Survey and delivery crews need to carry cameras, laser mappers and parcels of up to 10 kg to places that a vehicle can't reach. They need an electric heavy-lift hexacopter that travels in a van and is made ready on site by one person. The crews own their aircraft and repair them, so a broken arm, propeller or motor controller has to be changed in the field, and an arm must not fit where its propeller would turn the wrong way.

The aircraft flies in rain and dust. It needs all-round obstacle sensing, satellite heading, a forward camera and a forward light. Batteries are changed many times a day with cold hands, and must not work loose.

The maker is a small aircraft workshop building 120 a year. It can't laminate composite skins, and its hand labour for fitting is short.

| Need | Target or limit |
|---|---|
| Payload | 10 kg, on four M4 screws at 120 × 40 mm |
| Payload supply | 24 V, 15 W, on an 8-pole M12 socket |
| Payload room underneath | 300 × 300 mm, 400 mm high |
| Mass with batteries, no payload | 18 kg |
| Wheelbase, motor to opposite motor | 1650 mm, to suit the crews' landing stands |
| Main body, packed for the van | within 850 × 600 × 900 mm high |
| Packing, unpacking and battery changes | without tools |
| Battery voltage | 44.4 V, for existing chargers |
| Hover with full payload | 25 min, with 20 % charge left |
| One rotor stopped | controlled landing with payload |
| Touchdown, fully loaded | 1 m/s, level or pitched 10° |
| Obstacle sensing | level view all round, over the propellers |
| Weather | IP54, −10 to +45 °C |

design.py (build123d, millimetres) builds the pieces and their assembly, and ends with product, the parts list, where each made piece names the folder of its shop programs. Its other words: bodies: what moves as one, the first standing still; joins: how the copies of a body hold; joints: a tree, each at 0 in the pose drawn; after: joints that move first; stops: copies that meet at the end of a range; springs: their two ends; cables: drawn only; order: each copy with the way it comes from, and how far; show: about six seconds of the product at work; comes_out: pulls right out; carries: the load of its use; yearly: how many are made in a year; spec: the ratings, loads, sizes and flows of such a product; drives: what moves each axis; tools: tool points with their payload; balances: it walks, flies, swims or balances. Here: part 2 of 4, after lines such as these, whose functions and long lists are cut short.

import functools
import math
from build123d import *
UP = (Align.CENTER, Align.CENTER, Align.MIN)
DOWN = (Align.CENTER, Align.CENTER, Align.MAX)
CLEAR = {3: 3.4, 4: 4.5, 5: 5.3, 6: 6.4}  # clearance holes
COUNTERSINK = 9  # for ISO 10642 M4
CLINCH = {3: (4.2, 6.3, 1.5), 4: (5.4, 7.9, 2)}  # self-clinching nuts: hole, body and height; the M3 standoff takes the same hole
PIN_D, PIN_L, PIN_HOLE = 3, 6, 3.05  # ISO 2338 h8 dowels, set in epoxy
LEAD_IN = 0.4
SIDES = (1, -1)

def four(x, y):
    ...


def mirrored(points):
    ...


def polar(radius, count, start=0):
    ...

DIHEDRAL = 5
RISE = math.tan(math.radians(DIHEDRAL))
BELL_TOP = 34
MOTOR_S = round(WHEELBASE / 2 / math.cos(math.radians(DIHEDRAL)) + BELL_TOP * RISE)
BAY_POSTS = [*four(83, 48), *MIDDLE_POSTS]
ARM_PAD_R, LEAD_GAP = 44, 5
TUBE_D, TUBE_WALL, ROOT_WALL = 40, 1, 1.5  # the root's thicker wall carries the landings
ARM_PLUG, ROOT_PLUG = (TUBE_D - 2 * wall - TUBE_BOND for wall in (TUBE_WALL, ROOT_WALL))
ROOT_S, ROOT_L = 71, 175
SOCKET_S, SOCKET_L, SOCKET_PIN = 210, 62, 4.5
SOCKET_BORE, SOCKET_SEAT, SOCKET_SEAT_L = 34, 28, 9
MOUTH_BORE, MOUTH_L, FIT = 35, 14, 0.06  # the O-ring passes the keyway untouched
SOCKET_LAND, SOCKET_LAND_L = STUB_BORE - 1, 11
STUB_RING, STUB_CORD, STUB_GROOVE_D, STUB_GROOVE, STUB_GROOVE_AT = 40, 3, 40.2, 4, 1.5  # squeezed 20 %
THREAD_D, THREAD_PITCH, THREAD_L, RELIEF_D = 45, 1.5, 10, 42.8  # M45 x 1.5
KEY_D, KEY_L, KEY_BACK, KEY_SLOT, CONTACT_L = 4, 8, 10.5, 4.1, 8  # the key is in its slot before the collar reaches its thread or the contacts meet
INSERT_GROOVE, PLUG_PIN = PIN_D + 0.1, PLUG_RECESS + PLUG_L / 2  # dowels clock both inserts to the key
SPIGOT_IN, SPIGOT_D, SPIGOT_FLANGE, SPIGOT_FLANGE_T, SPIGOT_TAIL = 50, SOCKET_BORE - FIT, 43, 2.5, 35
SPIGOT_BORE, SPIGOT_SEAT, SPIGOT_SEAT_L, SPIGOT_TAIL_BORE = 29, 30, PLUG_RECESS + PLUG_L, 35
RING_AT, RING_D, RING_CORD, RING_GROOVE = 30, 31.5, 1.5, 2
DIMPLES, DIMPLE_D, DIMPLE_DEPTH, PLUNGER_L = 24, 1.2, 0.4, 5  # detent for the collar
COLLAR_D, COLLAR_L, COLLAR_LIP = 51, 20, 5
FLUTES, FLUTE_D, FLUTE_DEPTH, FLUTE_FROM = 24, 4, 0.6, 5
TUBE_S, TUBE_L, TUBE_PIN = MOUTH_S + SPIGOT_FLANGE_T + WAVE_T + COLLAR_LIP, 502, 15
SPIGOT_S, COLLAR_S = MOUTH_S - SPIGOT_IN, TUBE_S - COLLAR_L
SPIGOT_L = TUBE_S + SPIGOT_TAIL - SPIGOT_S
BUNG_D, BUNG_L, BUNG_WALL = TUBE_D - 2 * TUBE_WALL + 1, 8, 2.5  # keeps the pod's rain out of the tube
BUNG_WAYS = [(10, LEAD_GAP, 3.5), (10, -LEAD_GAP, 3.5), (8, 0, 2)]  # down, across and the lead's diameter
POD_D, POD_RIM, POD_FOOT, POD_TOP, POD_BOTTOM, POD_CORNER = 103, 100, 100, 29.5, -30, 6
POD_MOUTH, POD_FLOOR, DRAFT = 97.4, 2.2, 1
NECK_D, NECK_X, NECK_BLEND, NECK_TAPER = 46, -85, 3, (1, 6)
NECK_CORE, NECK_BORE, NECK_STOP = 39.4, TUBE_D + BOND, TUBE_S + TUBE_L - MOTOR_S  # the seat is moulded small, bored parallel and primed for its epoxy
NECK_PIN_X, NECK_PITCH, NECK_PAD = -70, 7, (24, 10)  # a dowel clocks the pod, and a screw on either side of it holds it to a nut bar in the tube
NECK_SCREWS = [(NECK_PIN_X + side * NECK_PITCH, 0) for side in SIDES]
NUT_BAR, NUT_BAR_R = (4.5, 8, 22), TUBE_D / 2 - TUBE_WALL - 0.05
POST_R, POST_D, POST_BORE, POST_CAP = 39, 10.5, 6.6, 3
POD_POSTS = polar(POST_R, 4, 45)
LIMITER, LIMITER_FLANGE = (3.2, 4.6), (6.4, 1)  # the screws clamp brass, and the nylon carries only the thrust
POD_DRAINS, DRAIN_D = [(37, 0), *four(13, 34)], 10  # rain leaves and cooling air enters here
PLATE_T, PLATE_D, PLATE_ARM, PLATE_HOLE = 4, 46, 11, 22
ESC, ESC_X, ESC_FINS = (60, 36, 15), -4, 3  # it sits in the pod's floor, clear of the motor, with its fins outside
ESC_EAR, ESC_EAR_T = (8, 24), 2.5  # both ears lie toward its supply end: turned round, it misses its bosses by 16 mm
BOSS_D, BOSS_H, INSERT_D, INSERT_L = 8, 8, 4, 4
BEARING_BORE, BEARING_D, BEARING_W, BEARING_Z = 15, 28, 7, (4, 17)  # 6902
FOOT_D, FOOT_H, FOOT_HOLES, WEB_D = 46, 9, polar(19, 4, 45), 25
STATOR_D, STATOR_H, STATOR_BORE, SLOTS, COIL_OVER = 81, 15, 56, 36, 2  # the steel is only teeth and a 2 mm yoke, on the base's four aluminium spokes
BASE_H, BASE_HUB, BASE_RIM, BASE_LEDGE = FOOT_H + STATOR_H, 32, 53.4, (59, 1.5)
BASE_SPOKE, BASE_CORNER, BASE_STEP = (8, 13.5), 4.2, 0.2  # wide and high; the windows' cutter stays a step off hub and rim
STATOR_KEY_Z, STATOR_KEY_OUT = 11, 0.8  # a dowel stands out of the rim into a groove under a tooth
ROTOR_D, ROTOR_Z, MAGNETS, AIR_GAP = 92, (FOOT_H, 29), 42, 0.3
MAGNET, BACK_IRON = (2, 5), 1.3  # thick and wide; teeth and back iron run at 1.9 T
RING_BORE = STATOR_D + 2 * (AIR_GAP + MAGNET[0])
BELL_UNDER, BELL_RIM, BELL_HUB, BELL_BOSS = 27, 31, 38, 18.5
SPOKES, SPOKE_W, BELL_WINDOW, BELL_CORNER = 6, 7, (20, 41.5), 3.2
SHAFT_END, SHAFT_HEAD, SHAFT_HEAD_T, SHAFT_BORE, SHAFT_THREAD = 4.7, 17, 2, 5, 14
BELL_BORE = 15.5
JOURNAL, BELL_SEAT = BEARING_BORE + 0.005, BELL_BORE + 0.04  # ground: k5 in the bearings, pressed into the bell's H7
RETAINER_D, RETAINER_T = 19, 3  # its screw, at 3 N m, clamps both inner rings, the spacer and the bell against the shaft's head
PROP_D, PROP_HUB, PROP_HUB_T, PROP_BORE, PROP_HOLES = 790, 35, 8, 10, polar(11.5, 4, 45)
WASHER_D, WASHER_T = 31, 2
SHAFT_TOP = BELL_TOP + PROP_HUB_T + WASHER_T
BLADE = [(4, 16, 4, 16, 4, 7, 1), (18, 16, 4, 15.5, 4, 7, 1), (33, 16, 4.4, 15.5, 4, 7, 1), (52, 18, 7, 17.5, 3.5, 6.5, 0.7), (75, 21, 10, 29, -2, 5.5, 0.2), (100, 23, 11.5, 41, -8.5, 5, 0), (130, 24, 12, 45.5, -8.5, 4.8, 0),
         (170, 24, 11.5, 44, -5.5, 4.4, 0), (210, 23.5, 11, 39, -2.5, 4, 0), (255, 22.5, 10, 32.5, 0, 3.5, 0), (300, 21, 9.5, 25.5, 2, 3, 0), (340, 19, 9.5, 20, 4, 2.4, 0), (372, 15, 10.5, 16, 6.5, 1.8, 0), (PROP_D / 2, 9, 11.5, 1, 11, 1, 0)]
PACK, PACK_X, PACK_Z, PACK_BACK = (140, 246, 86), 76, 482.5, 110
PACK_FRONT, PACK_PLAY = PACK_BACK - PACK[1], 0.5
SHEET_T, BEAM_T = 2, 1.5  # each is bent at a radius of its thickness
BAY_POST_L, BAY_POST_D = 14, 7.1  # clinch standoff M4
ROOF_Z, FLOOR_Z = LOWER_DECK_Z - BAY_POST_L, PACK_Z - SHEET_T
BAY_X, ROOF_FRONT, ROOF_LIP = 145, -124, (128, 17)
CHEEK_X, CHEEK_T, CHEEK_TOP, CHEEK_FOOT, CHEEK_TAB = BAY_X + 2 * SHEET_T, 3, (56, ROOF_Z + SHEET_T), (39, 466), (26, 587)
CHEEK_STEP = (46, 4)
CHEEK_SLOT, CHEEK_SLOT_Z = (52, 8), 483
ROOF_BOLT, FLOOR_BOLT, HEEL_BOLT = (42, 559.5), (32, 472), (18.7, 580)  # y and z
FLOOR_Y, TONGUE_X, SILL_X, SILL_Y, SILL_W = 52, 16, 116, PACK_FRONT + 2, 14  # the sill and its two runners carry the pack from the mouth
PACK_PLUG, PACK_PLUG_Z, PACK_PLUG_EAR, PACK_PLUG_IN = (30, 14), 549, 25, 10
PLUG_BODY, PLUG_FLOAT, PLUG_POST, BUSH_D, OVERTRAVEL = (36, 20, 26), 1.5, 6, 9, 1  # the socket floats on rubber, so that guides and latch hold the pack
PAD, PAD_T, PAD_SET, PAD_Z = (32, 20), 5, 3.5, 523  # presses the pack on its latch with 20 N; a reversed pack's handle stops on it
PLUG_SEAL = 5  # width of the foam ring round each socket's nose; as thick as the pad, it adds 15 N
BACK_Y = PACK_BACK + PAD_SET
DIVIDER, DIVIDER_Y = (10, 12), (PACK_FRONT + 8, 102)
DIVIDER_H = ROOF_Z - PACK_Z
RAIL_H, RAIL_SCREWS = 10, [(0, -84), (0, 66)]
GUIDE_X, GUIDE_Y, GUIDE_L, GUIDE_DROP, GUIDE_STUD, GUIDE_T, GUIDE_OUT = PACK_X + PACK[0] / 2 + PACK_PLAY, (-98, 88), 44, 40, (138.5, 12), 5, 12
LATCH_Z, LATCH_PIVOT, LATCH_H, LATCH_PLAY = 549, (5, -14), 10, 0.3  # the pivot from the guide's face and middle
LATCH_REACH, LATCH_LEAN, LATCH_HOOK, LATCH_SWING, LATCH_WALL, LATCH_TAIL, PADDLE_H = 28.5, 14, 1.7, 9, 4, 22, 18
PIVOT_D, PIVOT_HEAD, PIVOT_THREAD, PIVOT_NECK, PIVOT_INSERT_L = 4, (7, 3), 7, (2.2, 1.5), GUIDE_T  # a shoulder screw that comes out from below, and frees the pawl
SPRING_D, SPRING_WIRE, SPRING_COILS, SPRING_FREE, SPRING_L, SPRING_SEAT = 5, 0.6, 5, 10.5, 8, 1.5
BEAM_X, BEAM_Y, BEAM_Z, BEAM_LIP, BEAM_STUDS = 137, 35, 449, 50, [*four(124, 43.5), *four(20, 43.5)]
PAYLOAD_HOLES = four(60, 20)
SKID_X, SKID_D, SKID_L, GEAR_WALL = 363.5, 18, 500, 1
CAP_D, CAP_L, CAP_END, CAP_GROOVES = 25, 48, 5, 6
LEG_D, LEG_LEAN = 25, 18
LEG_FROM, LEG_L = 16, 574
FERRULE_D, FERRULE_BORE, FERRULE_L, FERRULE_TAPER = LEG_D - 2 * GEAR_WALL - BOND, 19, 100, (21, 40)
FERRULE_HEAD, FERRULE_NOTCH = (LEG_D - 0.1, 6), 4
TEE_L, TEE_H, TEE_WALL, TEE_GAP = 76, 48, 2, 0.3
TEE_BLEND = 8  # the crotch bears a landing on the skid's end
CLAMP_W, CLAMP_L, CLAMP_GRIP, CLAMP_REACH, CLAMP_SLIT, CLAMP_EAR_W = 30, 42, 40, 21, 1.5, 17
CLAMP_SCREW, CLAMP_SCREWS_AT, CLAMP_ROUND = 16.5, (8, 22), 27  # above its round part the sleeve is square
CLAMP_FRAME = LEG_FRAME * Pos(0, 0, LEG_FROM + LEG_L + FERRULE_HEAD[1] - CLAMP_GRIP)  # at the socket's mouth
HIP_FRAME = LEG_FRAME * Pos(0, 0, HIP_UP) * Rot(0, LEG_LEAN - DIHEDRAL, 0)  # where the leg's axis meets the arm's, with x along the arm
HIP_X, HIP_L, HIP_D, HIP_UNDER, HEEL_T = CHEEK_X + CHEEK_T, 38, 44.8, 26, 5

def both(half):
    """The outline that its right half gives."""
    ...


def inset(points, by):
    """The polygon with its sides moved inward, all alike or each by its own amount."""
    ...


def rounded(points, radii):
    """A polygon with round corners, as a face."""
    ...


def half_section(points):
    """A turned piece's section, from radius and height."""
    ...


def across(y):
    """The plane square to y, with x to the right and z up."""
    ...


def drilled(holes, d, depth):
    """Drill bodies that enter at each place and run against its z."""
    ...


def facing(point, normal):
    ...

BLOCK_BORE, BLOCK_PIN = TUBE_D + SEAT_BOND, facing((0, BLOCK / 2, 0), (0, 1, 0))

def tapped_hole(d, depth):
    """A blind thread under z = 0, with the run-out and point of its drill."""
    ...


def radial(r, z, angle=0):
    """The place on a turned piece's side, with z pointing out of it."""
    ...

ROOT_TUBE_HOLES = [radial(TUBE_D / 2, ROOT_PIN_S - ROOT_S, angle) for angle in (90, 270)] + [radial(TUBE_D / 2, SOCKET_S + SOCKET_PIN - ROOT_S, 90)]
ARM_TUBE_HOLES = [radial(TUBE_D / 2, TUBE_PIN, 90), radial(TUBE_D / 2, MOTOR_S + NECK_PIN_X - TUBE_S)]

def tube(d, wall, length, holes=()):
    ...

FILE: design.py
def make_root_tube():
    with BuildPart() as root:
        add(tube(TUBE_D, ROOT_WALL, ROOT_L, ROOT_TUBE_HOLES))
        chamfer(root.faces().sort_by(Axis.Z)[0].outer_wire().edges(), LEAD_IN)
    return root.part


def make_arm_tube():
    with BuildPart() as arm:
        add(tube(TUBE_D, TUBE_WALL, TUBE_L, ARM_TUBE_HOLES))
        add(drilled([radial(TUBE_D / 2, MOTOR_S + x - TUBE_S) for x, _ in NECK_SCREWS], CLEAR[3], TUBE_WALL + 1), mode=Mode.SUBTRACT)
    return arm.part


NUT_BAR_HOLES = [radial(NUT_BAR_R, k * NECK_PITCH) for k in (-1, 0, 1)]  # the middle one clears the pod's dowel


def nut_bar_outline():
    with BuildSketch() as outline:
        with Locations((NUT_BAR_R, 0)):
            Rectangle(2 * NUT_BAR[0], NUT_BAR[1])
        Circle(NUT_BAR_R, mode=Mode.INTERSECT)
    return outline.sketch


def make_nut_bar():  # bonded in the tube, under the leads
    with BuildPart() as bar:
        extrude(nut_bar_outline(), NUT_BAR[2] / 2, both=True)
        add(drilled(NUT_BAR_HOLES[::2], 3, NUT_BAR[0] + 1) + drilled(NUT_BAR_HOLES[1:2], CLEAR[3], NUT_BAR[0] + 1), mode=Mode.SUBTRACT)
    return bar.part


SOCKET_LAND_Z = ROOT_S + ROOT_L - SOCKET_S
SOCKET_GROOVE, SOCKET_RELIEF = (SOCKET_LAND_Z + STUB_GROOVE_AT, SOCKET_LAND_Z + STUB_GROOVE_AT + STUB_GROOVE), (SOCKET_LAND_Z + SOCKET_LAND_L, SOCKET_L - THREAD_L)
SOCKET_TAIL = [(ROOT_PLUG / 2 - LEAD_IN, 0), (ROOT_PLUG / 2, LEAD_IN), (ROOT_PLUG / 2, SOCKET_LAND_Z), (SOCKET_LAND / 2 - LEAD_IN, SOCKET_LAND_Z), (SOCKET_LAND / 2, SOCKET_LAND_Z + LEAD_IN),
               (SOCKET_LAND / 2, SOCKET_RELIEF[0])]
SOCKET_NOSE = [(THREAD_D / 2, SOCKET_L - 1), (THREAD_D / 2 - 1, SOCKET_L)]
SOCKET_INSIDE = [(MOUTH_BORE / 2 + LEAD_IN, SOCKET_L), (MOUTH_BORE / 2, SOCKET_L - 1), (MOUTH_BORE / 2, SOCKET_L - MOUTH_L), (SOCKET_BORE / 2, SOCKET_L - MOUTH_L - 2),
                 (SOCKET_BORE / 2, SOCKET_SEAT_L), (SOCKET_SEAT / 2, SOCKET_SEAT_L), (SOCKET_SEAT / 2, 0)]
KEY_SLOT_DEPTH, SOCKET_PIN_HOLE = KEY_BACK + KEY_D / 2 + 0.5, radial(ROOT_PLUG / 2, SOCKET_PIN, 90)


def make_socket():
    relief = [(RELIEF_D / 2, SOCKET_RELIEF[0]), (RELIEF_D / 2, SOCKET_RELIEF[1]), (THREAD_D / 2, SOCKET_RELIEF[1])]
    with BuildPart() as socket:
        revolve(half_section([*SOCKET_TAIL, *relief, *SOCKET_NOSE, *SOCKET_INSIDE]), Axis.Z)
        with Locations((0, 0, SOCKET_GROOVE[0])):  # for the stub's O-ring
            add(ring(STUB_GROOVE_D, THREAD_D, STUB_GROOVE), mode=Mode.SUBTRACT)
        with Locations((-THREAD_D / 2, 0, SOCKET_L)):  # keyway
            Box(THREAD_D - SOCKET_SEAT, KEY_SLOT, KEY_SLOT_DEPTH, align=DOWN, mode=Mode.SUBTRACT)
        add(drilled([SOCKET_PIN_HOLE], PIN_HOLE, PIN_L), mode=Mode.SUBTRACT)
    return socket.part


SPIGOT_NECK_Z, SPIGOT_TAIL_Z = SPIGOT_IN + SPIGOT_FLANGE_T, TUBE_S - SPIGOT_S
SPIGOT_NOSE = [(SPIGOT_D / 2 - 0.6, 0), (SPIGOT_D / 2, 1.5), (SPIGOT_D / 2, SPIGOT_IN - MOUTH_L), ((MOUTH_BORE - FIT) / 2, SPIGOT_IN - MOUTH_L + 1),
               ((MOUTH_BORE - FIT) / 2, SPIGOT_IN), (SPIGOT_FLANGE / 2, SPIGOT_IN), (SPIGOT_FLANGE / 2, SPIGOT_NECK_Z)]
SPIGOT_BACK = [(TUBE_D / 2, SPIGOT_NECK_Z), (TUBE_D / 2, SPIGOT_TAIL_Z), (ARM_PLUG / 2, SPIGOT_TAIL_Z), (ARM_PLUG / 2, SPIGOT_L - LEAD_IN), (ARM_PLUG / 2 - LEAD_IN, SPIGOT_L)]
SPIGOT_BACK_BORE = [(SPIGOT_TAIL_BORE / 2, SPIGOT_L), (SPIGOT_TAIL_BORE / 2, SPIGOT_TAIL_Z), (SPIGOT_BORE / 2, SPIGOT_IN)]
SPIGOT_NOSE_BORE = [(SPIGOT_BORE / 2, SPIGOT_SEAT_L), (SPIGOT_SEAT / 2, SPIGOT_SEAT_L), (SPIGOT_SEAT / 2, 0)]
KEY_HOLE, KEY_BORE, KEY_SUNK = radial(MOUTH_BORE / 2, SPIGOT_IN - KEY_BACK, 180), KEY_D + 0.05, 5
SPIGOT_HOLES = [radial(SPIGOT_D / 2, PLUG_PIN, 90), *[radial(ARM_PLUG / 2, SPIGOT_TAIL_Z + TUBE_PIN, angle) for angle in (90, 270)]]
SPIGOT_DIMPLES = [radial(TUBE_D / 2, SPIGOT_TAIL_Z - COLLAR_LIP / 2, 360 / DIMPLES * k) for k in range(DIMPLES)]


def make_spigot():
    groove = [(RING_D / 2, RING_AT), (TUBE_D / 2, RING_AT), (TUBE_D / 2, RING_AT + RING_GROOVE), (RING_D / 2, RING_AT + RING_GROOVE)]
    with BuildPart() as spigot:
        revolve(half_section([*SPIGOT_NOSE, *SPIGOT_BACK, *SPIGOT_BACK_BORE, *SPIGOT_NOSE_BORE]), Axis.Z)
        revolve(half_section(groove), Axis.Z, mode=Mode.SUBTRACT)
        add(drilled(SPIGOT_HOLES, PIN_HOLE, 4) + drilled([KEY_HOLE], KEY_BORE, KEY_SUNK), mode=Mode.SUBTRACT)
        dimple = half_section([(0, 1), (DIMPLE_D / 2, 1), (DIMPLE_D / 2, -DIMPLE_DEPTH), (0, -DIMPLE_DEPTH - 0.3 * DIMPLE_D)])
        add([at * Solid.revolve(dimple, 360, Axis.Z) for at in SPIGOT_DIMPLES], mode=Mode.SUBTRACT)
    return spigot.part


COLLAR_LIP_Z, COLLAR_RELIEF, COLLAR_BORE = COLLAR_L - COLLAR_LIP, (THREAD_D + 0.4, 4), TUBE_D + 0.3
COLLAR_OUTSIDE = [(COLLAR_D / 2 - LEAD_IN, 0), (COLLAR_D / 2, LEAD_IN), (COLLAR_D / 2, COLLAR_L - 1), (COLLAR_D / 2 - 1, COLLAR_L)]
FLUTE_AT = polar(COLLAR_D / 2 + FLUTE_D / 2 - FLUTE_DEPTH, FLUTES, 180 / FLUTES)
PLUNGER_HOLES = [radial(COLLAR_D / 2, COLLAR_L - COLLAR_LIP / 2, angle) for angle in (0, 180)]


def make_collar():
    relief_r, relief_z = COLLAR_RELIEF[0] / 2, COLLAR_LIP_Z - COLLAR_RELIEF[1]
    inside = [(COLLAR_BORE / 2, COLLAR_L), (COLLAR_BORE / 2, COLLAR_LIP_Z), (relief_r, COLLAR_LIP_Z), (relief_r, relief_z), (THREAD_D / 2, relief_z), (THREAD_D / 2, 0)]
    with BuildPart() as collar:
        revolve(half_section([*COLLAR_OUTSIDE, *inside]), Axis.Z)
        with BuildSketch(Plane.XY.offset(FLUTE_FROM)):
            with Locations(*FLUTE_AT):
                Circle(FLUTE_D / 2)
        extrude(amount=COLLAR_L, mode=Mode.SUBTRACT)
        add(drilled(PLUNGER_HOLES, 3, PIN_L + 1), mode=Mode.SUBTRACT)  # for the ball plungers
    return collar.part


def bung_outside():
    with BuildPart() as bung:
        Cylinder(BUNG_D / 2, BUNG_L, align=UP)
        chamfer(bung.edges().sort_by(Axis.Z)[0], 1)
    return bung.part


def bung_inside():
    """The cup, and the holes in its floor that grip the leads."""
    return [Solid.make_cylinder(BUNG_D / 2 - BUNG_WALL, BUNG_L - BUNG_WALL), *[Pos(x, y, 0) * Solid.make_cylinder(0.45 * d, BUNG_L) for x, y, d in BUNG_WAYS]]


def make_bung():
    with BuildPart() as bung:
        add(bung_outside())
        add(bung_inside(), mode=Mode.SUBTRACT)
    return bung.part


# ---- Pod and motor. The origin is where the motor's axis crosses the arm's.
ESC_EARS = [(ESC_EAR[0], side * ESC_EAR[1]) for side in SIDES]
ESC_SCREWS = [(ESC_X + x, y) for x, y in ESC_EARS]
NECK_SEAT = -TUBE_D / 2 - POST_CAP  # of the limiters' flanges, which lie flush in the pad
NECK_PAD_Z = NECK_SEAT - LIMITER_FLANGE[1]
NECK_PIN = Pos(NECK_PIN_X, 0, NECK_PAD_Z) * Rot(180, 0, 0)


def pod_outside():
    with BuildPart() as pod:
        with BuildSketch(Plane.XZ) as section:
            with BuildLine():
                Polyline((POD_RIM / 2, POD_TOP), (0, POD_TOP), (0, POD_BOTTOM), (POD_FOOT / 2 - 0.5, POD_BOTTOM))
                ThreePointArc((POD_FOOT / 2 - 0.5, POD_BOTTOM), (POD_D / 2, 0), (POD_RIM / 2, POD_TOP))
            make_face()
            fillet(section.vertices().group_by(Axis.Y)[0].sort_by(Axis.X)[-1], POD_CORNER)
        revolve(axis=Axis.Z)
        neck = [(0, NECK_X), (NECK_D / 2 - NECK_TAPER[0], NECK_X), (NECK_D / 2, NECK_X + NECK_TAPER[1]), (NECK_D / 2, -POD_D / 3), (0, -POD_D / 3)]
        revolve(half_section(neck).rotate(Axis.Y, 90), Axis.X)
        fillet(pod.edges().filter_by(GeomType.BSPLINE), NECK_BLEND)
        with BuildSketch(Plane((NECK_PIN_X, 0, NECK_PAD_Z))):  # the screws' pad
            SlotOverall(*NECK_PAD)
        extrude(amount=POST_CAP, taper=-5 * DRAFT)
    return pod.part


def drafted(d, height):
    """A round core, d across at its tip on z = 0, that widens upward."""
    return Solid.make_cone(d / 2, d / 2 + height * math.tan(math.radians(DRAFT)), height)


def pod_room():
    """The room for motor and controller, less the four posts with their ribs and the controller's two bosses."""
    floor = POD_BOTTOM + POD_FLOOR
    tip = POD_MOUTH - 2 * (POD_TOP - floor) * math.tan(math.radians(DRAFT))
    with BuildPart() as room:
        add(Pos(0, 0, floor) * drafted(tip, POD_TOP - floor))
        fillet(room.faces().sort_by(Axis.Z)[0].edges(), POD_CORNER - POD_FLOOR)
        add([Pos(x, y, -PLATE_T) * Rot(180, 0, 0) * drafted(POST_D, -floor) for x, y in POD_POSTS], mode=Mode.SUBTRACT)
        fillet(room.edges(Select.NEW), 0.8)
        add([Pos(x, y, POD_BOTTOM + BOSS_H) * Rot(180, 0, 0) * drafted(BOSS_D, BOSS_H) for x, y in ESC_SCREWS], mode=Mode.SUBTRACT)
        fillet(room.edges(Select.NEW), 0.5)
        with BuildSketch(Plane.XY.offset(-PLATE_T - 1)):
            with PolarLocations(POST_R + 7, 4, 45):
                Rectangle(8, 1.4)
        extrude(amount=floor, taper=-DRAFT, mode=Mode.SUBTRACT)
        fillet(room.edges(Select.NEW).filter_by(lambda e: e.length > 10), 0.5)
    return room.part


def pod_core():
    """The neck's hole as it is moulded, which behind the tube stays the way for the leads."""
    end = -POD_D / 2 + 11
    return Pos(end, 0, 0) * Rot(0, -90, 0) * drafted(NECK_CORE - 2 * (end - NECK_X) * math.tan(math.radians(DRAFT)), end - NECK_X)


def pod_pins():
    """What the mould forms from below: screw wells, drains, the controller's window, and holes for inserts and limiters."""
    cap = -PLATE_T - POST_CAP
    wells = [Pos(x, y, cap) * Rot(180, 0, 0) * drafted(POST_BORE, cap - POD_BOTTOM) for x, y in POD_POSTS]
    wells += [Pos(x, y, NECK_SEAT) * Rot(180, 0, 0) * drafted(POST_BORE, LIMITER_FLANGE[1]) for x, y in NECK_SCREWS]
    holes = [Pos(x, y, z) * Solid.make_cylinder((LIMITER[1] - 0.05) / 2, high) for places, z, high in ((POD_POSTS, cap, POST_CAP), (NECK_SCREWS, NECK_SEAT, 2 * POST_CAP)) for x, y in places]
    drains = [Pos(x, y, POD_BOTTOM) * Solid.make_cylinder(DRAIN_D / 2, POD_FLOOR) for x, y in POD_DRAINS]
    inserts = [Pos(x, y, POD_BOTTOM) * Solid.make_cylinder(INSERT_D / 2, BOSS_H - 2) for x, y in ESC_SCREWS]
    window = Solid.extrude(Pos(ESC_X, 0, POD_BOTTOM) * rounded(four(ESC[0] / 2 + 0.5, ESC[1] / 2 + 0.5), 4.5), (0, 0, POD_FLOOR))
    return [*wells, *holes, *drains, *inserts, window]


def make_pod():
    seat = [(0, NECK_X), (NECK_BORE / 2 + LEAD_IN, NECK_X), (NECK_BORE / 2, NECK_X + LEAD_IN), (NECK_BORE / 2, NECK_STOP), (0, NECK_STOP)]
    with BuildPart() as pod:
        add(pod_outside())
        add(pod_room(), mode=Mode.SUBTRACT)
        add(pod_core(), mode=Mode.SUBTRACT)
        add(pod_pins(), mode=Mode.SUBTRACT)
        revolve(half_section(seat).rotate(Axis.Y, 90), Axis.X, mode=Mode.SUBTRACT)
        add(drilled([NECK_PIN], PIN_HOLE, PIN_L), mode=Mode.SUBTRACT)
    return pod.part


def motor_plate_outline():
    with BuildSketch() as outline:
        Circle(PLATE_D / 2)
        for angle in (45, 135):
            SlotCenterToCenter(2 * POST_R, PLATE_ARM, rotation=angle)
        fillet(outline.vertices().filter_by(lambda v: abs(math.hypot(v.X, v.Y) - PLATE_D / 2) < 0.1 and abs(v.Y) > 1), 4)
        Circle(PLATE_HOLE / 2, mode=Mode.SUBTRACT)
    return outline.sketch


def make_motor_plate():
    with BuildPart() as plate:
        extrude(motor_plate_outline(), PLATE_T)
        with Locations(*[(x, y, PLATE_T) for x, y in POD_POSTS]):
            Hole(3 / 2)
        with Locations(*[Pos(x, y, 0) * Rot(180, 0, 0) for x, y in FOOT_HOLES]):
            CounterSinkHole(CLEAR[4] / 2, COUNTERSINK / 2, counter_sink_angle=90)
    return plate.part


STATOR_SEAT, LEDGE_Z, STATOR_KEY = STATOR_BORE - 0.05, FOOT_H - BASE_LEDGE[1], radial(STATOR_BORE / 2, STATOR_KEY_Z, 45)
BASE_FOOT = [(FOOT_D / 2 - LEAD_IN, 0), (FOOT_D / 2, LEAD_IN), (FOOT_D / 2, LEDGE_Z), (BASE_LEDGE[0] / 2, LEDGE_Z), (BASE_LEDGE[0] / 2, FOOT_H)]
BASE_SEAT = [(STATOR_SEAT / 2, FOOT_H), (STATOR_SEAT / 2, BASE_H - LEAD_IN), (STATOR_SEAT / 2 - LEAD_IN, BASE_H)]
BEARING_SEAT, WEB_TOP = BEARING_D + 0.02, BEARING_Z[1] - 0.2  # H7 with retaining compound; the upper ring is bonded where the spacer puts it
BASE_TOP_BORE = [(BEARING_SEAT / 2 + 0.3, BASE_H), (BEARING_SEAT / 2, BASE_H - 0.3), (BEARING_SEAT / 2, WEB_TOP), (WEB_D / 2, WEB_TOP), (WEB_D / 2, BEARING_Z[0] + BEARING_W)]
BASE_FOOT_BORE = [(BEARING_SEAT / 2, BEARING_Z[0] + BEARING_W), (BEARING_SEAT / 2, LEAD_IN), (BEARING_SEAT / 2 + LEAD_IN, 0)]


def spoked(inner, outer, count, width, corner, start=0):
    """The windows between a wheel's spokes."""
    with BuildSketch() as windows:
        Circle(outer)
        Circle(inner, mode=Mode.SUBTRACT)
        with PolarLocations((inner + outer) / 2, count, start):
            Rectangle(outer, width, mode=Mode.SUBTRACT)
        if corner:
            fillet(windows.vertices(), corner)
    return windows.sketch


def base_windows(less=0, corner=BASE_CORNER):
    return spoked(BASE_HUB / 2 + BASE_STEP + less, BASE_RIM / 2 - BASE_STEP - less, len(FOOT_HOLES), BASE_SPOKE[0] + 2 * less, corner, 45)


def make_motor_base():
    with BuildPart() as base:
        revolve(half_section([*BASE_FOOT, *BASE_SEAT, *BASE_TOP_BORE, *BASE_FOOT_BORE]), Axis.Z)
        with Locations((0, 0, BASE_SPOKE[1])):
            add(ring(BASE_HUB, BASE_RIM, BASE_H), mode=Mode.SUBTRACT)
        extrude(base_windows(), BASE_H, dir=(0, 0, 1), mode=Mode.SUBTRACT)
        with Locations(*FOOT_HOLES):
            Cylinder(4 / 2, BASE_SPOKE[1], align=UP, mode=Mode.SUBTRACT)
        add(drilled([STATOR_KEY], PIN_HOLE, PIN_L - STATOR_KEY_OUT), mode=Mode.SUBTRACT)
    return base.part


BELL_SPIGOT = RING_BORE - 0.06
BELL_BELOW = [(BELL_BOSS / 2, BASE_H), (BELL_BOSS / 2, BELL_UNDER), (BELL_SPIGOT / 2 - 0.3, BELL_UNDER), (BELL_SPIGOT / 2, BELL_UNDER + 0.3), (BELL_SPIGOT / 2, ROTOR_Z[1]), (ROTOR_D / 2, ROTOR_Z[1])]
BELL_ABOVE = [(ROTOR_D / 2, BELL_RIM - LEAD_IN), (ROTOR_D / 2 - LEAD_IN, BELL_RIM), (BELL_WINDOW[1], BELL_RIM), (BELL_HUB / 2, BELL_TOP)]
BELL_INSIDE = [((SHAFT_HEAD + 0.2) / 2, BELL_TOP), ((SHAFT_HEAD + 0.2) / 2, BELL_TOP - SHAFT_HEAD_T), (BELL_BORE / 2 + 0.3, BELL_TOP - SHAFT_HEAD_T), (BELL_BORE / 2, BELL_TOP - SHAFT_HEAD_T - 0.3), (BELL_BORE / 2, BASE_H)]


def bell_windows(less=0, corner=BELL_CORNER):
    return spoked(BELL_WINDOW[0] + less, BELL_WINDOW[1] - less, SPOKES, SPOKE_W + 2 * less, corner)


def make_bell():  # with shaft and magnet ring it is balanced to G 6.3, by putty inside the ring
    with BuildPart() as bell:
        revolve(half_section([*BELL_BELOW, *BELL_ABOVE, *BELL_INSIDE]), Axis.Z)
        extrude(bell_windows(), BELL_TOP, dir=(0, 0, 1), mode=Mode.SUBTRACT)
        with Locations(*[(x, y, BELL_TOP) for x, y in PROP_HOLES]):
            Hole(3 / 2)
    return bell.part


SHAFT_PILOT, SHAFT_NECK = PROP_BORE - 0.04, BELL_TOP - SHAFT_HEAD_T
SHAFT_SEATS = [(JOURNAL / 2, SHAFT_END + LEAD_IN), (JOURNAL / 2, BASE_H + 0.5), (BELL_SEAT / 2, BASE_H + 1.5), (BELL_SEAT / 2, SHAFT_NECK)]
SHAFT_BELOW = [(JOURNAL / 2 - LEAD_IN, SHAFT_END), *SHAFT_SEATS, (SHAFT_HEAD / 2, SHAFT_NECK), (SHAFT_HEAD / 2, BELL_TOP - 0.1)]
SHAFT_ABOVE = [(SHAFT_PILOT / 2, BELL_TOP - 0.1), (SHAFT_PILOT / 2, SHAFT_TOP - LEAD_IN), (SHAFT_PILOT / 2 - LEAD_IN, SHAFT_TOP)]


def make_shaft():
    inside = [(SHAFT_BORE / 2, SHAFT_TOP), (SHAFT_BORE / 2, SHAFT_END + SHAFT_THREAD), (3, SHAFT_END + SHAFT_THREAD), (3, SHAFT_END)]  # M6 from below
    with BuildPart() as shaft:
        revolve(half_section([*SHAFT_BELOW, *SHAFT_ABOVE, *inside]), Axis.Z)
    return shaft.part


def ring(bore, outside, height):
    with BuildPart() as plain:
        Cylinder(outside / 2, height, align=UP)
        Hole(bore / 2)
    return plain.part


SPACER_BORE, SPACER_L, SPACER_COLLAR, SPACER_END = BEARING_BORE + 0.1, BEARING_Z[1] - BEARING_Z[0] - BEARING_W, WEB_D - 0.6, 1.5
SPACER_STEP = [(BELL_BOSS / 2, 0), (BELL_BOSS / 2, SPACER_END), (SPACER_COLLAR / 2, SPACER_END)]  # from either end
SPACER_MOUTH = [(SPACER_BORE / 2 + LEAD_IN, 0), (SPACER_BORE / 2, LEAD_IN)]


def make_spacer():  # between the inner rings, so that the screw's preload passes the balls by; its collar centres it in the web for the shaft
    half = [*SPACER_MOUTH[::-1], *SPACER_STEP]
    with BuildPart() as spacer:
        revolve(half_section([*half, *[(r, SPACER_L - z) for r, z in half[::-1]]]), Axis.Z)
    return spacer.part


def make_retainer():
    return ring(CLEAR[6], RETAINER_D, RETAINER_T)


def make_propeller_washer():
    with BuildPart() as washer:
        with BuildSketch():
            Circle(WASHER_D / 2)
            Circle((PROP_BORE + 0.2) / 2, mode=Mode.SUBTRACT)
            with Locations(*PROP_HOLES):
                Circle(CLEAR[3] / 2, mode=Mode.SUBTRACT)
        extrude(amount=WASHER_T)
    return washer.part


YOKE_R, TOOTH_W, SHOE_T = 30, 2.6, 1.2


def make_stator_core():
    with BuildPart() as core:
        with BuildSketch(Plane.XY.offset(FOOT_H)):
            Circle(STATOR_D / 2)
            Circle(STATOR_D / 2 - SHOE_T, mode=Mode.SUBTRACT)
            with PolarLocations(STATOR_D / 2, SLOTS):
                Rectangle(4, 1.6, mode=Mode.SUBTRACT)
            with PolarLocations((YOKE_R + STATOR_D / 2) / 2 - 0.7, SLOTS, 180 / SLOTS):
                Rectangle(STATOR_D / 2 - YOKE_R, TOOTH_W)
            Circle(YOKE_R)
            Circle(STATOR_BORE / 2, mode=Mode.SUBTRACT)
            with PolarLocations(STATOR_BORE / 2, 1, 45):
                Rectangle(2 * STATOR_KEY_OUT + 0.2, PIN_D + 0.1, mode=Mode.SUBTRACT)
        extrude(amount=STATOR_H)
    return core.part


def make_stator_winding():  # each coil is drawn as its envelope, half of which is copper
    inner, outer = YOKE_R + 0.8, STATOR_D / 2 - SHOE_T - 0.4
    with BuildPart() as coil:
        with BuildSketch(Plane((inner, 0, FOOT_H + STATOR_H / 2), (0, 0, 1), (1, 0, 0))):
            SlotOverall(STATOR_H + 2 * COIL_OVER, 2 * TOOTH_W - 0.2)
            Rectangle(STATOR_H, TOOTH_W, mode=Mode.SUBTRACT)
        extrude(amount=outer - inner)
    with BuildPart() as winding:
        with Locations((0, 0, FOOT_H - COIL_OVER - 0.5)):  # the links from coil to coil
            add(ring(2 * inner + 3, 2 * inner + 10, 1))
        with PolarLocations(0, SLOTS, 180 / SLOTS):
            add(coil.part)
    return winding.part


def make_magnet_ring():
    with BuildPart() as rotor:
        with Locations((0, 0, ROTOR_Z[0])):
            add(ring(RING_BORE, RING_BORE + 2 * BACK_IRON, ROTOR_Z[1] - ROTOR_Z[0]))
        with BuildSketch(Plane.XY.offset(FOOT_H)):
            with PolarLocations((RING_BORE - MAGNET[0]) / 2, MAGNETS):
                Rectangle(*MAGNET)
        extrude(amount=STATOR_H)
    return rotor.part

def aerofoil(r, ahead, high, behind, low, thick, blunt):
    """A blade's section at radius r on +y, leading toward -x."""
    lead, trail = Vector(-ahead, r, high), Vector(behind, r, low)
    normal = Vector(0, 1, 0).cross((lead - trail).normalized())

    def point(u, side):
        sharp = 1.3 * thick * math.sqrt(u) * (1 - u) + 0.2 * u
        full = thick / 2 * (1 - abs(1.94 * u - 1) ** 4) ** 0.5
        return lead + (trail - lead) * u + normal * (side * (sharp + (full - sharp) * blunt) + 1.6 * thick * u * (1 - u) * (1 - blunt))
    chord = (1, 0.85, 0.65, 0.42, 0.22, 0.08, 0.02)
    points = [*[point(u, 1) for u in chord], lead, *[point(u, -1) for u in chord[::-1]]]
    return Wire([Edge.make_spline(points, parameters=list(range(len(points)))), Edge.make_line(points[-1], points[0])])


@functools.cache
def make_anticlockwise_propeller():
    with BuildPart() as propeller:
        Cylinder(PROP_HUB / 2, PROP_HUB_T, align=UP)
        blade = Solid.make_loft([aerofoil(*row) for row in BLADE])
        for turn in (0, 180):
            add(blade.rotate(Axis.Z, turn))
        with Locations((0, 0, PROP_HUB_T)):
            Hole(PROP_BORE / 2)
            with Locations(*PROP_HOLES):
                Hole(3.2 / 2)
    return propeller.part


def make_clockwise_propeller():
    with BuildPart() as propeller:
        add(mirror(make_anticlockwise_propeller(), Plane.YZ, mode=Mode.PRIVATE))
    return propeller.part


# ---- Battery bay, drawn where it hangs
def flange(at, out, turn, width, leg, t):
    """A right-angle bend that starts at a point of the sheet's inner face, with the leg that follows it."""
    with BuildPart() as bent:
        with BuildSketch(Plane(at, out, Vector(out).cross(Vector(turn)))):
            with BuildLine():
                ThreePointArc((0, -t), (t * math.sqrt(2), t - t * math.sqrt(2)), (2 * t, t))
                Polyline((2 * t, t), (2 * t, leg), (t, leg), (t, t))
                ThreePointArc((t, t), (t / math.sqrt(2), t - t / math.sqrt(2)), (0, 0))
                Line((0, 0), (0, -t))
            make_face()
        extrude(amount=width / 2, both=True)
    return bent.part


GUIDE_STUDS = mirrored([(GUIDE_STUD[0], y + side * GUIDE_STUD[1]) for y in GUIDE_Y for side in SIDES])
PLUG_POSTS = mirrored([(PACK_X + side * PACK_PLUG_EAR, PACK_PLUG_Z) for side in SIDES])


def make_bay_roof():
    back, lip, tab = BACK_Y - SHEET_T, PACK_PLUG_Z - 14, PAD_Z - PAD[1] / 2 - 3
    with BuildPart() as sheet:
        with BuildSketch(Plane.XY.offset(ROOF_Z)):
            add(rounded(both([(TONGUE_X - 4, SILL_Y), (TONGUE_X + 6, ROOF_FRONT), (BAY_X, ROOF_FRONT), (BAY_X, back)]), 4))
            for x, y, w, h in ((66, -88, 100, 46), (64, 80, 96, 34), (38, 0, 56, 100), (113, 0, 34, 70)):  # windows
                with Locations(*mirrored([(x, y)])):
                    RectangleRounded(w, h, 10, mode=Mode.SUBTRACT)
            for d, places in ((BAY_POST_D, BAY_POSTS), (3, GUIDE_STUDS), (CLEAR[3], [(0, y) for y in DIVIDER_Y])):
                with Locations(*places):
                    Circle(d / 2, mode=Mode.SUBTRACT)
        extrude(amount=SHEET_T)
        add([flange((side * BAY_X, 0, ROOF_Z), (side, 0, 0), (0, 0, -1), *ROOF_LIP, SHEET_T) for side in SIDES])  # the packs' outer rails, from guide to guide
        add(flange((0, back, ROOF_Z), (0, 1, 0), (0, 0, -1), 2 * (PACK_X + PACK_PLUG_EAR + 8), ROOF_Z - tab, SHEET_T))
        with BuildSketch(Plane.YZ):
            with Locations(*mirrored([ROOF_BOLT])):
                Circle(4 / 2)
        extrude(amount=CHEEK_X, both=True, mode=Mode.SUBTRACT)
        with BuildSketch(across(BACK_Y)):  # a tab behind each pack, and holes for the sockets
            for x, half in ((0, PACK_X - PAD[0] / 2 - 4), *mirrored([(PACK_X + PAD[0] / 2 + 24, 20)])):
                with Locations((x, lip - 20)):
                    RectangleRounded(2 * half, 40, 5)
            with Locations(*mirrored([(PACK_X, PACK_PLUG_Z)])):
                RectangleRounded(PACK_PLUG[0] + 2 * PLUG_FLOAT, PACK_PLUG[1] + 2 * PLUG_FLOAT, 3)
            with Locations(*PLUG_POSTS):
                Circle(CLINCH[3][0] / 2)
            with Locations((0, PACK_PLUG_Z)):
                SlotOverall(76, PACK_PLUG[1])
        extrude(amount=-SHEET_T, mode=Mode.SUBTRACT)
    return sheet.part


def make_bay_floor():
    outline = [(SILL_X, SILL_Y), (BAY_X, -FLOOR_Y), (BAY_X, FLOOR_Y), (TONGUE_X + 14, FLOOR_Y), (TONGUE_X - 4, DIVIDER_Y[1] + 7)]
    window = inset([(0, SILL_Y), *outline[:2], (0, -FLOOR_Y)], [SILL_W, SILL_W + 4, 0, TONGUE_X])
    with BuildPart() as sheet:
        with BuildSketch(Plane.XY.offset(FLOOR_Z)):
            add(rounded(both(outline), 4))
            add([rounded(window, 12), rounded([(-x, y) for x, y in window[::-1]], 12)], mode=Mode.SUBTRACT)
            with Locations(*mirrored([(PACK_X - 4, 0)])):
                RectangleRounded(96, 64, 12, mode=Mode.SUBTRACT)
            for d, places in ((4, BEAM_STUDS), (CLEAR[3], [(0, y) for y in DIVIDER_Y] + RAIL_SCREWS)):
                with Locations(*places):
                    Circle(d / 2, mode=Mode.SUBTRACT)
        extrude(amount=SHEET_T)
        add([flange((side * BAY_X, 0, FLOOR_Z), (side, 0, 0), (0, 0, -1), 2 * FLOOR_BOLT[0] + 16, FLOOR_Z - CHEEK_FOOT[1], SHEET_T) for side in SIDES])
        with BuildSketch(Plane.YZ):
            with Locations(*mirrored([FLOOR_BOLT])):
                Circle(CLEAR[4] / 2)
        extrude(amount=CHEEK_X, both=True, mode=Mode.SUBTRACT)
    return sheet.part


def make_pack_rail():  # steers both packs from one divider to the other
    half, front, back = PACK_X - PACK[0] / 2 - PACK_PLAY, DIVIDER_Y[0] + DIVIDER[1] / 2 + 0.5, DIVIDER_Y[1] - DIVIDER[1] / 2 - 0.5
    with BuildPart() as rail:
        with BuildSketch():
            Polygon(*both([(half - 1.5, front), (half, front + 12), (half, back)]), align=None)
            for start, end in zip((front + 4, *(y + 5 for _, y in RAIL_SCREWS)), (*(y - 5 for _, y in RAIL_SCREWS), back - 4)):
                with Locations((0, (start + end) / 2)):
                    with GridLocations(0, (end - start) / 3, 1, 3):
                        RectangleRounded(5.5, (end - start) / 3 - 2, 2, mode=Mode.SUBTRACT)
            with Locations(*RAIL_SCREWS):
                Circle(2.2 / 2, mode=Mode.SUBTRACT)
        extrude(amount=RAIL_H)
    return rail.part


def make_payload_beam():
    t, top = BEAM_T, FLOOR_Z
    x, y, wall = BEAM_X - 2 * t, BEAM_Y - 2 * t, top - BEAM_Z - 3 * t
    with BuildPart() as beam:
        with BuildSketch(Plane.XY.offset(BEAM_Z)):
            Rectangle(2 * x, 2 * y)
            with GridLocations(100, 0, 3, 1):
                RectangleRounded(52, 44, 10, mode=Mode.SUBTRACT)
            with Locations(*PAYLOAD_HOLES):
                Circle(CLINCH[4][0] / 2, mode=Mode.SUBTRACT)
        extrude(amount=t)
        for side in SIDES:
            add(flange((0, side * y, BEAM_Z + t), (0, side, 0), (0, 0, 1), 2 * x - 4, wall, t))
            add(flange((0, side * BEAM_Y, top - 2 * t), (0, 0, 1), (0, side, 0), 2 * x - 4, BEAM_LIP - BEAM_Y, t))
            add(flange((side * x, 0, BEAM_Z + t), (side, 0, 0), (0, 0, 1), 2 * y - 4, wall, t))
        with Locations(*[(u, v, top) for u, v in BEAM_STUDS]):
            Cylinder(CLEAR[4] / 2, t, align=DOWN, mode=Mode.SUBTRACT)
    return beam.part


def make_cheek():
    """Flat: x runs along the aircraft, y is its height."""
    step = CHEEK_TOP[1] + CHEEK_STEP[1]
    half, radii = [CHEEK_FOOT, CHEEK_TOP, (CHEEK_STEP[0], CHEEK_TOP[1]), (CHEEK_STEP[0], step), (CHEEK_TAB[0] + 3, step), CHEEK_TAB], [4, 4, 1.5, 1.5, 4, 4]
    with BuildPart() as cheek:
        with BuildSketch():
            add(rounded(both(half), [*radii, *radii[::-1]]))
            with Locations((0, CHEEK_SLOT_Z)):
                RectangleRounded(*CHEEK_SLOT, 2, mode=Mode.SUBTRACT)
            for d, places in ((CLEAR[4], [ROOF_BOLT, FLOOR_BOLT]), (CLINCH[4][0], [HEEL_BOLT])):
                with Locations(*mirrored(places)):
                    Circle(d / 2, mode=Mode.SUBTRACT)
        extrude(amount=CHEEK_T)
    return cheek.part


DIVIDER_ENDS, DIVIDER_THREAD = [Pos(0, 0, DIVIDER_H), Rot(180, 0, 0)], 8


def make_divider():
    with BuildPart() as post:
        Box(*DIVIDER, DIVIDER_H, align=UP)
        add([at * tapped_hole(3, DIVIDER_THREAD) for at in DIVIDER_ENDS], mode=Mode.SUBTRACT)
    return post.part


def guide_blank():
    """Hooks over the roof's edge and steers the pack; the origin is where its face meets the roof's top."""
    reach = GUIDE_X - GUIDE_STUD[0] + 5
    with BuildPart() as guide:
        with BuildSketch(Plane.XZ) as section:
            Polygon((-reach, 0), (0, 0), (0, -GUIDE_DROP), (GUIDE_OUT, -GUIDE_DROP), (GUIDE_OUT, GUIDE_T), (-reach, GUIDE_T), align=None)
            chamfer(section.vertices().group_by(Axis.X)[-1], 3)
        extrude(amount=GUIDE_L / 2, both=True)
        with BuildSketch(Plane.XY.offset(GUIDE_T)):
            with GridLocations(0, 6, 1, 3):
                Rectangle(4 * GUIDE_OUT, 2)
        extrude(amount=-1.2, mode=Mode.SUBTRACT)
        with BuildSketch():  # lead-in for the pack
            for side in SIDES:
                with Locations((0, side * GUIDE_L / 2)):
                    Rectangle(3.5, 3.5, rotation=45)
        extrude(amount=-GUIDE_DROP, mode=Mode.SUBTRACT)
        with Locations(*[(GUIDE_STUD[0] - GUIDE_X, side * GUIDE_STUD[1], GUIDE_T) for side in SIDES]):
            Hole(CLEAR[3] / 2)
    return guide.part


def make_pack_guide():
    with BuildPart() as guide:
        add(guide_blank())
        with BuildSketch(Plane.YZ.offset(GUIDE_OUT)):  # pockets between three ribs
            with Locations((0, -GUIDE_DROP / 2)):
                with GridLocations(GUIDE_L / 2 - 1, 0, 2, 1):
                    RectangleRounded(GUIDE_L / 2 - 4, GUIDE_DROP - 8, 3)
        extrude(amount=3.5 - GUIDE_OUT, mode=Mode.SUBTRACT)
    return guide.part


LATCH_DROP, SPRING_END = LATCH_Z - ROOF_Z - SHEET_T, LATCH_WALL + SPRING_SEAT


def make_latch_block():
    """The front guide. It is alike at both ends, and so serves either side."""
    u, v = LATCH_PIVOT
    with BuildPart() as block:
        add(guide_blank())
        with BuildSketch(Plane.YZ.offset(GUIDE_OUT)):  # the boss behind the spring, and pockets above it
            with Locations((0, LATCH_DROP - 2)):
                RectangleRounded(18, 22, 7)
        extrude(amount=2.5, taper=25)
        with BuildSketch(Plane.YZ.offset(GUIDE_OUT)):
            with Locations((0, -6)):
                with GridLocations(GUIDE_L / 4, 0, 2, 1):
                    RectangleRounded(GUIDE_L / 4 - 2.5, 8, 3)
        extrude(amount=3.5 - GUIDE_OUT, mode=Mode.SUBTRACT)
        with Locations((u + LATCH_WALL, 0, LATCH_DROP)):  # the pawl's slot, whose back wall stops it both ways, and the spring's seat
            Box(GUIDE_OUT, GUIDE_L, LATCH_H + 2 * LATCH_PLAY, align=(Align.MAX, Align.CENTER, Align.CENTER), mode=Mode.SUBTRACT)
            Cylinder((SPRING_D + 0.6) / 2, 2 * SPRING_SEAT, rotation=(0, 90, 0), mode=Mode.SUBTRACT)
        with Locations(*[(u, side * v, 0) for side in SIDES]):  # for the pivot and its insert
            Cylinder((PIVOT_D + 0.2) / 2, GUIDE_DROP, align=DOWN, mode=Mode.SUBTRACT)
            Cylinder(INSERT_D / 2, PIVOT_INSERT_L, align=UP, mode=Mode.SUBTRACT)
    return block.part


def make_latch():
    """The origin is on its pin; x points away from the pack, y to the tail."""
    eye, block_end = LATCH_WALL - LATCH_PLAY, -GUIDE_L / 2 - LATCH_PIVOT[1]
    on_tip = lambda angle: Vector(0, LATCH_REACH).rotate(Axis.Z, angle)
    hook, heel = LATCH_LEAN + math.degrees(math.asin(LATCH_HOOK / LATCH_REACH)), LATCH_SWING - math.degrees(math.asin(LATCH_WALL / LATCH_REACH))
    ramp = Vector(-LATCH_HOOK, LATCH_REACH / 3).rotate(Axis.Z, LATCH_LEAN)
    paddle = [(0, -LATCH_TAIL), (LATCH_WALL + 1, -LATCH_TAIL), (LATCH_WALL + 1, block_end - 1.5), (0, block_end - 1.5)]
    with BuildPart() as latch:
        with BuildSketch():
            with BuildLine():
                Polyline(on_tip(hook), ramp, (-eye, 0), *paddle[:2], (LATCH_WALL, block_end), (eye, 0), on_tip(heel))
                ThreePointArc(on_tip(heel), on_tip(LATCH_LEAN / 2), on_tip(hook))
            make_face()
            Circle((PIVOT_D + LATCH_PLAY) / 2, mode=Mode.SUBTRACT)
        extrude(amount=LATCH_H / 2, both=True)
        with BuildSketch():
            add(rounded(paddle, 1))
        extrude(amount=PADDLE_H / 2, both=True)
        with Locations(*[(LATCH_WALL + 1, 3 * k - LATCH_TAIL, 0) for k in (1, 2, 3)]):  # grip for the thumb
            Cylinder(0.7, PADDLE_H, mode=Mode.SUBTRACT)
        with Locations(facing((SPRING_END - SPRING_L, -LATCH_PIVOT[1], 0), (1, 0, 0))):
            Cylinder((SPRING_D + 0.8) / 2, SPRING_L, align=UP, mode=Mode.SUBTRACT)
    return latch.part


def make_latch_spring():  # 7 N shut, 12 N open
    return ring(SPRING_D - 2 * SPRING_WIRE, SPRING_D, SPRING_L)


# ---- Landing gear. The socket is drawn in the hip's frame.
ON_HIP = HIP_FRAME.inverse()
SLEEVE = ON_HIP * CLAMP_FRAME  # z runs up the leg from the socket's mouth, and +x points outward
CLAMP_BORE, CLAMP_THROAT, CLAMP_BLEND, CLAMP_SPOT = LEG_D + 0.05, 20, 8.2, 8
FLANK_R, FLANK_UNDER, SLIT_SAW = 3.2, 58, 63
SLIT_END = (CLAMP_THROAT / 2 - 1 + SLIT_SAW / 2, 18)
HEEL_HOLES = [ON_HIP * facing((HIP_X + HEEL_T, y, z), (1, 0, 0)) for y, z in mirrored([HEEL_BOLT])]
LEG_KEY = SLEEVE * facing((0, CLAMP_W / 2, CLAMP_GRIP - FERRULE_NOTCH / 2), (0, 1, 0))  # a dowel across the seat lies in the ferrule's notches, and keeps the skid straight


def side_view(frame, x, z):
    at = (frame * Pos(x, 0, z)).position
    return at.X, at.Z


def plumb(x, height):
    """The point of an upright face at x that lies so high above the arm's axis."""
    return (x - HIP_FRAME.position.X) / math.cos(math.radians(DIHEDRAL)) + height * RISE, height


def hip_outline():
    """The head and the sleeve's blank, seen from the side."""
    lean, heel = math.radians(LEG_LEAN), side_view(CLAMP_FRAME, 0, CLAMP_L)[0]
    corners = [*[side_view(SLEEVE, x, z) for x, z in ((-CLAMP_W / 2, 0), (CLAMP_REACH, 0), (CLAMP_REACH, CLAMP_L))], plumb(HIP_X + HIP_L, -HIP_UNDER - 1.5),
               plumb(HIP_X + HIP_L, HIP_D / 2 + 0.5), plumb(HIP_X, HIP_D / 2 + 0.5), *[side_view(SLEEVE, x, CLAMP_L) for x in ((HIP_X - heel) / math.cos(lean), -CLAMP_W / 2)]]
    return Plane.XZ * rounded(corners, [0.2, 0.2, 0.2, CLAMP_BLEND, 0.2, 0.2, 0.2, CLAMP_BLEND])


FLANK = [plumb(HIP_X + HEEL_T, -HIP_UNDER), plumb(HIP_X + HEEL_T, -FLANK_UNDER), (HIP_D, -FLANK_UNDER), (HIP_D, -HIP_UNDER)]


def sleeve_outline():
    with BuildSketch() as outline:
        Circle(CLAMP_W / 2)
        Rectangle(CLAMP_REACH, CLAMP_EAR_W, align=(Align.MIN, Align.CENTER))
        fillet(outline.vertices().filter_by(lambda v: 0 < v.X < CLAMP_W / 2 and abs(v.Y) > 1), CLAMP_BLEND)
    return outline.sketch


def make_leg_socket():
    with BuildPart() as socket:
        extrude(hip_outline(), HIP_D / 2, both=True)
        with BuildSketch(Plane.YZ):  # the ring that is bonded on the root tube
            Rectangle(2 * HIP_D, HIP_D, align=(Align.CENTER, Align.MIN))
            Circle(HIP_D / 2, mode=Mode.SUBTRACT)
            Circle(BLOCK_BORE / 2)
        extrude(amount=HIP_L, both=True, mode=Mode.SUBTRACT)
        for side in SIDES:
            extrude(across(side * CLAMP_W / 2) * rounded(FLANK, FLANK_R), HIP_D, dir=(0, side, 0), mode=Mode.SUBTRACT)
        with BuildSketch(Plane(SLEEVE).offset(CLAMP_ROUND)):
            Circle(HIP_D)
            add(sleeve_outline(), mode=Mode.SUBTRACT)
        extrude(amount=-CLAMP_ROUND, mode=Mode.SUBTRACT)
        with Locations(SLEEVE):
            Cylinder(CLAMP_BORE / 2, CLAMP_GRIP, align=UP, mode=Mode.SUBTRACT)
            Cone(CLAMP_BORE / 2 + LEAD_IN, CLAMP_BORE / 2, LEAD_IN, align=UP, mode=Mode.SUBTRACT)
            Cylinder(CLAMP_THROAT / 2, SLEEVE.position.length - 10, align=UP, mode=Mode.SUBTRACT)
        with BuildSketch(Plane(SLEEVE * Rot(90, 0, 0))):  # the saw's slit
            SlotCenterPoint((SLIT_END[0], 0), SLIT_END, SLIT_SAW)
        extrude(amount=CLAMP_SLIT / 2, both=True, mode=Mode.SUBTRACT)
        for side, y, d in ((-1, 0, CLEAR[4]), (1, 0, 4), (-1, -CLAMP_EAR_W / 2, CLAMP_SPOT)):
            with Locations(*[SLEEVE * facing((CLAMP_SCREW, y, z), (0, side, 0)) for z in CLAMP_SCREWS_AT]):
                Cylinder(d / 2, CLAMP_W, align=UP, mode=Mode.SUBTRACT)
        add(drilled(HEEL_HOLES, CLEAR[4], HEEL_T + 1) + drilled([LEG_KEY], PIN_HOLE, CLAMP_W + 1), mode=Mode.SUBTRACT)
    return socket.part


TEE_LEG_BORE, TEE_SKID_BORE = LEG_D + TEE_GAP, SKID_D + TEE_GAP


def tee_outside():
    sleeve, barrel = TEE_LEG_BORE / 2 + TEE_WALL, TEE_SKID_BORE / 2 + TEE_WALL
    with BuildPart() as tee:
        with BuildSketch(Plane.XZ):
            Circle(barrel)
        extrude(amount=TEE_L / 2, both=True)
        with BuildSketch(Plane.XZ) as neck:  # its shoulder is round, so the crotch runs into the sleeve without a notch
            Polygon((0, 1), (barrel - 1.5, 1), (sleeve, LEG_FROM - 1), (sleeve, TEE_H), (0, TEE_H), align=None)
            fillet(neck.vertices().group_by(Axis.Y)[1], TEE_BLEND)
        revolve(axis=Axis.Z)
        fillet(tee.edges(Select.NEW), TEE_BLEND)
    return tee.part


def tee_leg_bore():
    throat = TEE_SKID_BORE / 2 - 1.5
    return Solid.revolve(half_section([(0, 1), (throat, 1), (TEE_LEG_BORE / 2 - 1, LEG_FROM - 2), (TEE_LEG_BORE / 2 - 1, LEG_FROM), (TEE_LEG_BORE / 2, LEG_FROM), (TEE_LEG_BORE / 2, TEE_H), (0, TEE_H)]), 360, Axis.Z)


def make_tee():  # milled from bar
    with BuildPart() as tee:
        add(tee_outside())
        add(tee_leg_bore(), mode=Mode.SUBTRACT)
        with BuildSketch(Plane.XZ):
            Circle(TEE_SKID_BORE / 2)
        extrude(amount=TEE_L / 2, both=True, mode=Mode.SUBTRACT)
    return tee.part


CAP_BORE = SKID_D - 0.6


def cap_outside():
    with BuildPart() as cap:
        Cylinder(CAP_D / 2, CAP_L, align=UP)
        fillet(cap.edges().sort_by(Axis.Z)[-1], 3)
        with BuildSketch(Plane.XY.offset(8)):
            with PolarLocations(CAP_D / 2 + 0.8, CAP_GROOVES, 30):
                Circle(2)
        extrude(amount=CAP_L, mode=Mode.SUBTRACT)
    return cap.part


def make_skid_cap():
    with BuildPart() as cap:
        add(cap_outside())
        Cylinder(CAP_BORE / 2, CAP_L - CAP_END, align=UP, mode=Mode.SUBTRACT)
    return cap.part


def make_leg():
    return tube(LEG_D, GEAR_WALL, LEG_L)


FERRULE_TOP = FERRULE_L + FERRULE_HEAD[1]
FERRULE_SHANK = [(FERRULE_D / 2 - LEAD_IN, 0), (FERRULE_D / 2, LEAD_IN), (FERRULE_D / 2, FERRULE_L), (FERRULE_HEAD[0] / 2, FERRULE_L)]
FERRULE_CROWN = [(FERRULE_HEAD[0] / 2, FERRULE_TOP - LEAD_IN), (FERRULE_HEAD[0] / 2 - LEAD_IN, FERRULE_TOP)]
FERRULE_INSIDE = [(FERRULE_BORE / 2, FERRULE_TOP), (FERRULE_BORE / 2, FERRULE_TAPER[1]), (FERRULE_TAPER[0] / 2, 0)]


def make_ferrule():  # its wall thins toward the tip, which eases the step in the leg's stiffness
    with BuildPart() as ferrule:
        revolve(half_section([*FERRULE_SHANK, *FERRULE_CROWN, *FERRULE_INSIDE]), Axis.Z)
        with Locations((0, 0, FERRULE_TOP)):
            Box(PIN_D + 0.1, LEG_D + 1, FERRULE_NOTCH, align=DOWN, mode=Mode.SUBTRACT)
    return ferrule.part


def make_skid():
    return tube(SKID_D, GEAR_WALL, SKID_L)


# ---- Bought units
def make_pack():
    """The origin is the middle of its lower rear edge."""
    width, length, height = PACK
    ledge, notch = 40, width - 32
    with BuildPart() as pack:
        Box(width, length, height, align=(Align.CENTER, Align.MAX, Align.MIN))
        fillet(pack.edges().filter_by(Axis.Z), 3)
        fillet(pack.faces().filter_by(Axis.Z).edges(), 1.5)
        with BuildSketch(Plane.YZ):  # finger room behind the handle
            Polygon((-length, ledge - 6), (14 - length, ledge - 6), (26 - length, height), (-length, height), align=None)
        extrude(amount=notch / 2, both=True, mode=Mode.SUBTRACT)
        with BuildSketch(Plane.XY.offset(ledge - 6)):
            with BuildLine():
                ThreePointArc((-notch / 2 - 3, 2 - length), (0, -9 - length), (notch / 2 + 3, 2 - length))
                Line((notch / 2 + 3, 2 - length), (notch / 2 - 12, 2 - length))
                ThreePointArc((notch / 2 - 12, 2 - length), (0, -2 - length), (12 - notch / 2, 2 - length))
                Line((12 - notch / 2, 2 - length), (-notch / 2 - 3, 2 - length))
            make_face()
        extrude(amount=8)
        with BuildSketch(across(-length)):  # charge lamps, button and status lamp
            with Locations((-42, 18)):
                with GridLocations(8, 0, 4, 1):
                    SlotOverall(10, 3, rotation=90)
            with Locations((-10, 18)):
                RectangleRounded(14, 12, 2)
            with Locations((15, 18)):
                Circle(2.5)
        extrude(amount=-1, mode=Mode.SUBTRACT)
        with BuildSketch(across(0)):  # its plug
            with Locations((0, PACK_PLUG_Z - PACK_Z)):
                RectangleRounded(PACK_PLUG[0] + 0.4, PACK_PLUG[1] + 0.4, 3)
        extrude(amount=PACK_PLUG_IN + OVERTRAVEL, mode=Mode.SUBTRACT)
        with BuildSketch(Plane.XY.offset(LATCH_Z - PACK_Z)):  # a notch in each side for the latch
            with Locations(Pos(GUIDE_X + LATCH_PIVOT[0] - PACK_X, GUIDE_Y[0] + LATCH_PIVOT[1] - PACK_BACK) * Rot(0, 0, LATCH_LEAN)):
                with Locations((-LATCH_HOOK - 2 * PACK_PLAY, 0)):
                    Rectangle(LATCH_H, LATCH_REACH, align=(Align.MIN, Align.MIN))
            mirror(about=Plane.YZ)
        extrude(amount=LATCH_H / 2 + 1.5, both=True, mode=Mode.SUBTRACT)
    return pack.part


BUSH_L = PLUG_POST - SHEET_T


def make_pack_socket():  # z points to the tail
    with BuildPart() as socket:
        with BuildSketch():
            SlotOverall(2 * PACK_PLUG_EAR + BUSH_D + 6, BUSH_D + 6)
            with Locations((PACK_PLUG_EAR, 0), (-PACK_PLUG_EAR, 0)):
                Circle(BUSH_D / 2, mode=Mode.SUBTRACT)
        extrude(amount=BUSH_L - 0.2)
        with BuildSketch():
            RectangleRounded(*PLUG_BODY[:2], 4)
        extrude(amount=PLUG_BODY[2])
        with BuildSketch():
            RectangleRounded(*PACK_PLUG, 3)
        extrude(amount=-SHEET_T - PAD_SET - PACK_PLUG_IN)
        chamfer(socket.faces().sort_by(Axis.Z)[0].edges(), 2)
    return socket.part


def make_pack_seal():  # at its free thickness
    with BuildPart() as seal:
        with BuildSketch():
            RectangleRounded(PACK_PLUG[0] + 2 * PLUG_SEAL, PACK_PLUG[1] + 2 * PLUG_SEAL, 3 + PLUG_SEAL)
            RectangleRounded(*PACK_PLUG, 3, mode=Mode.SUBTRACT)
        extrude(amount=PAD_T)
    return seal.part


def make_pack_pad():  # at its free thickness
    with BuildPart() as pad:
        Box(*PAD, PAD_T, align=UP)
    return pad.part


ARM_CONTACTS = [(0, LEAD_GAP, 4), (0, -LEAD_GAP, 4), (-9, 2, 1.5), (-9, -2, 1.5)]  # x, y, diameter
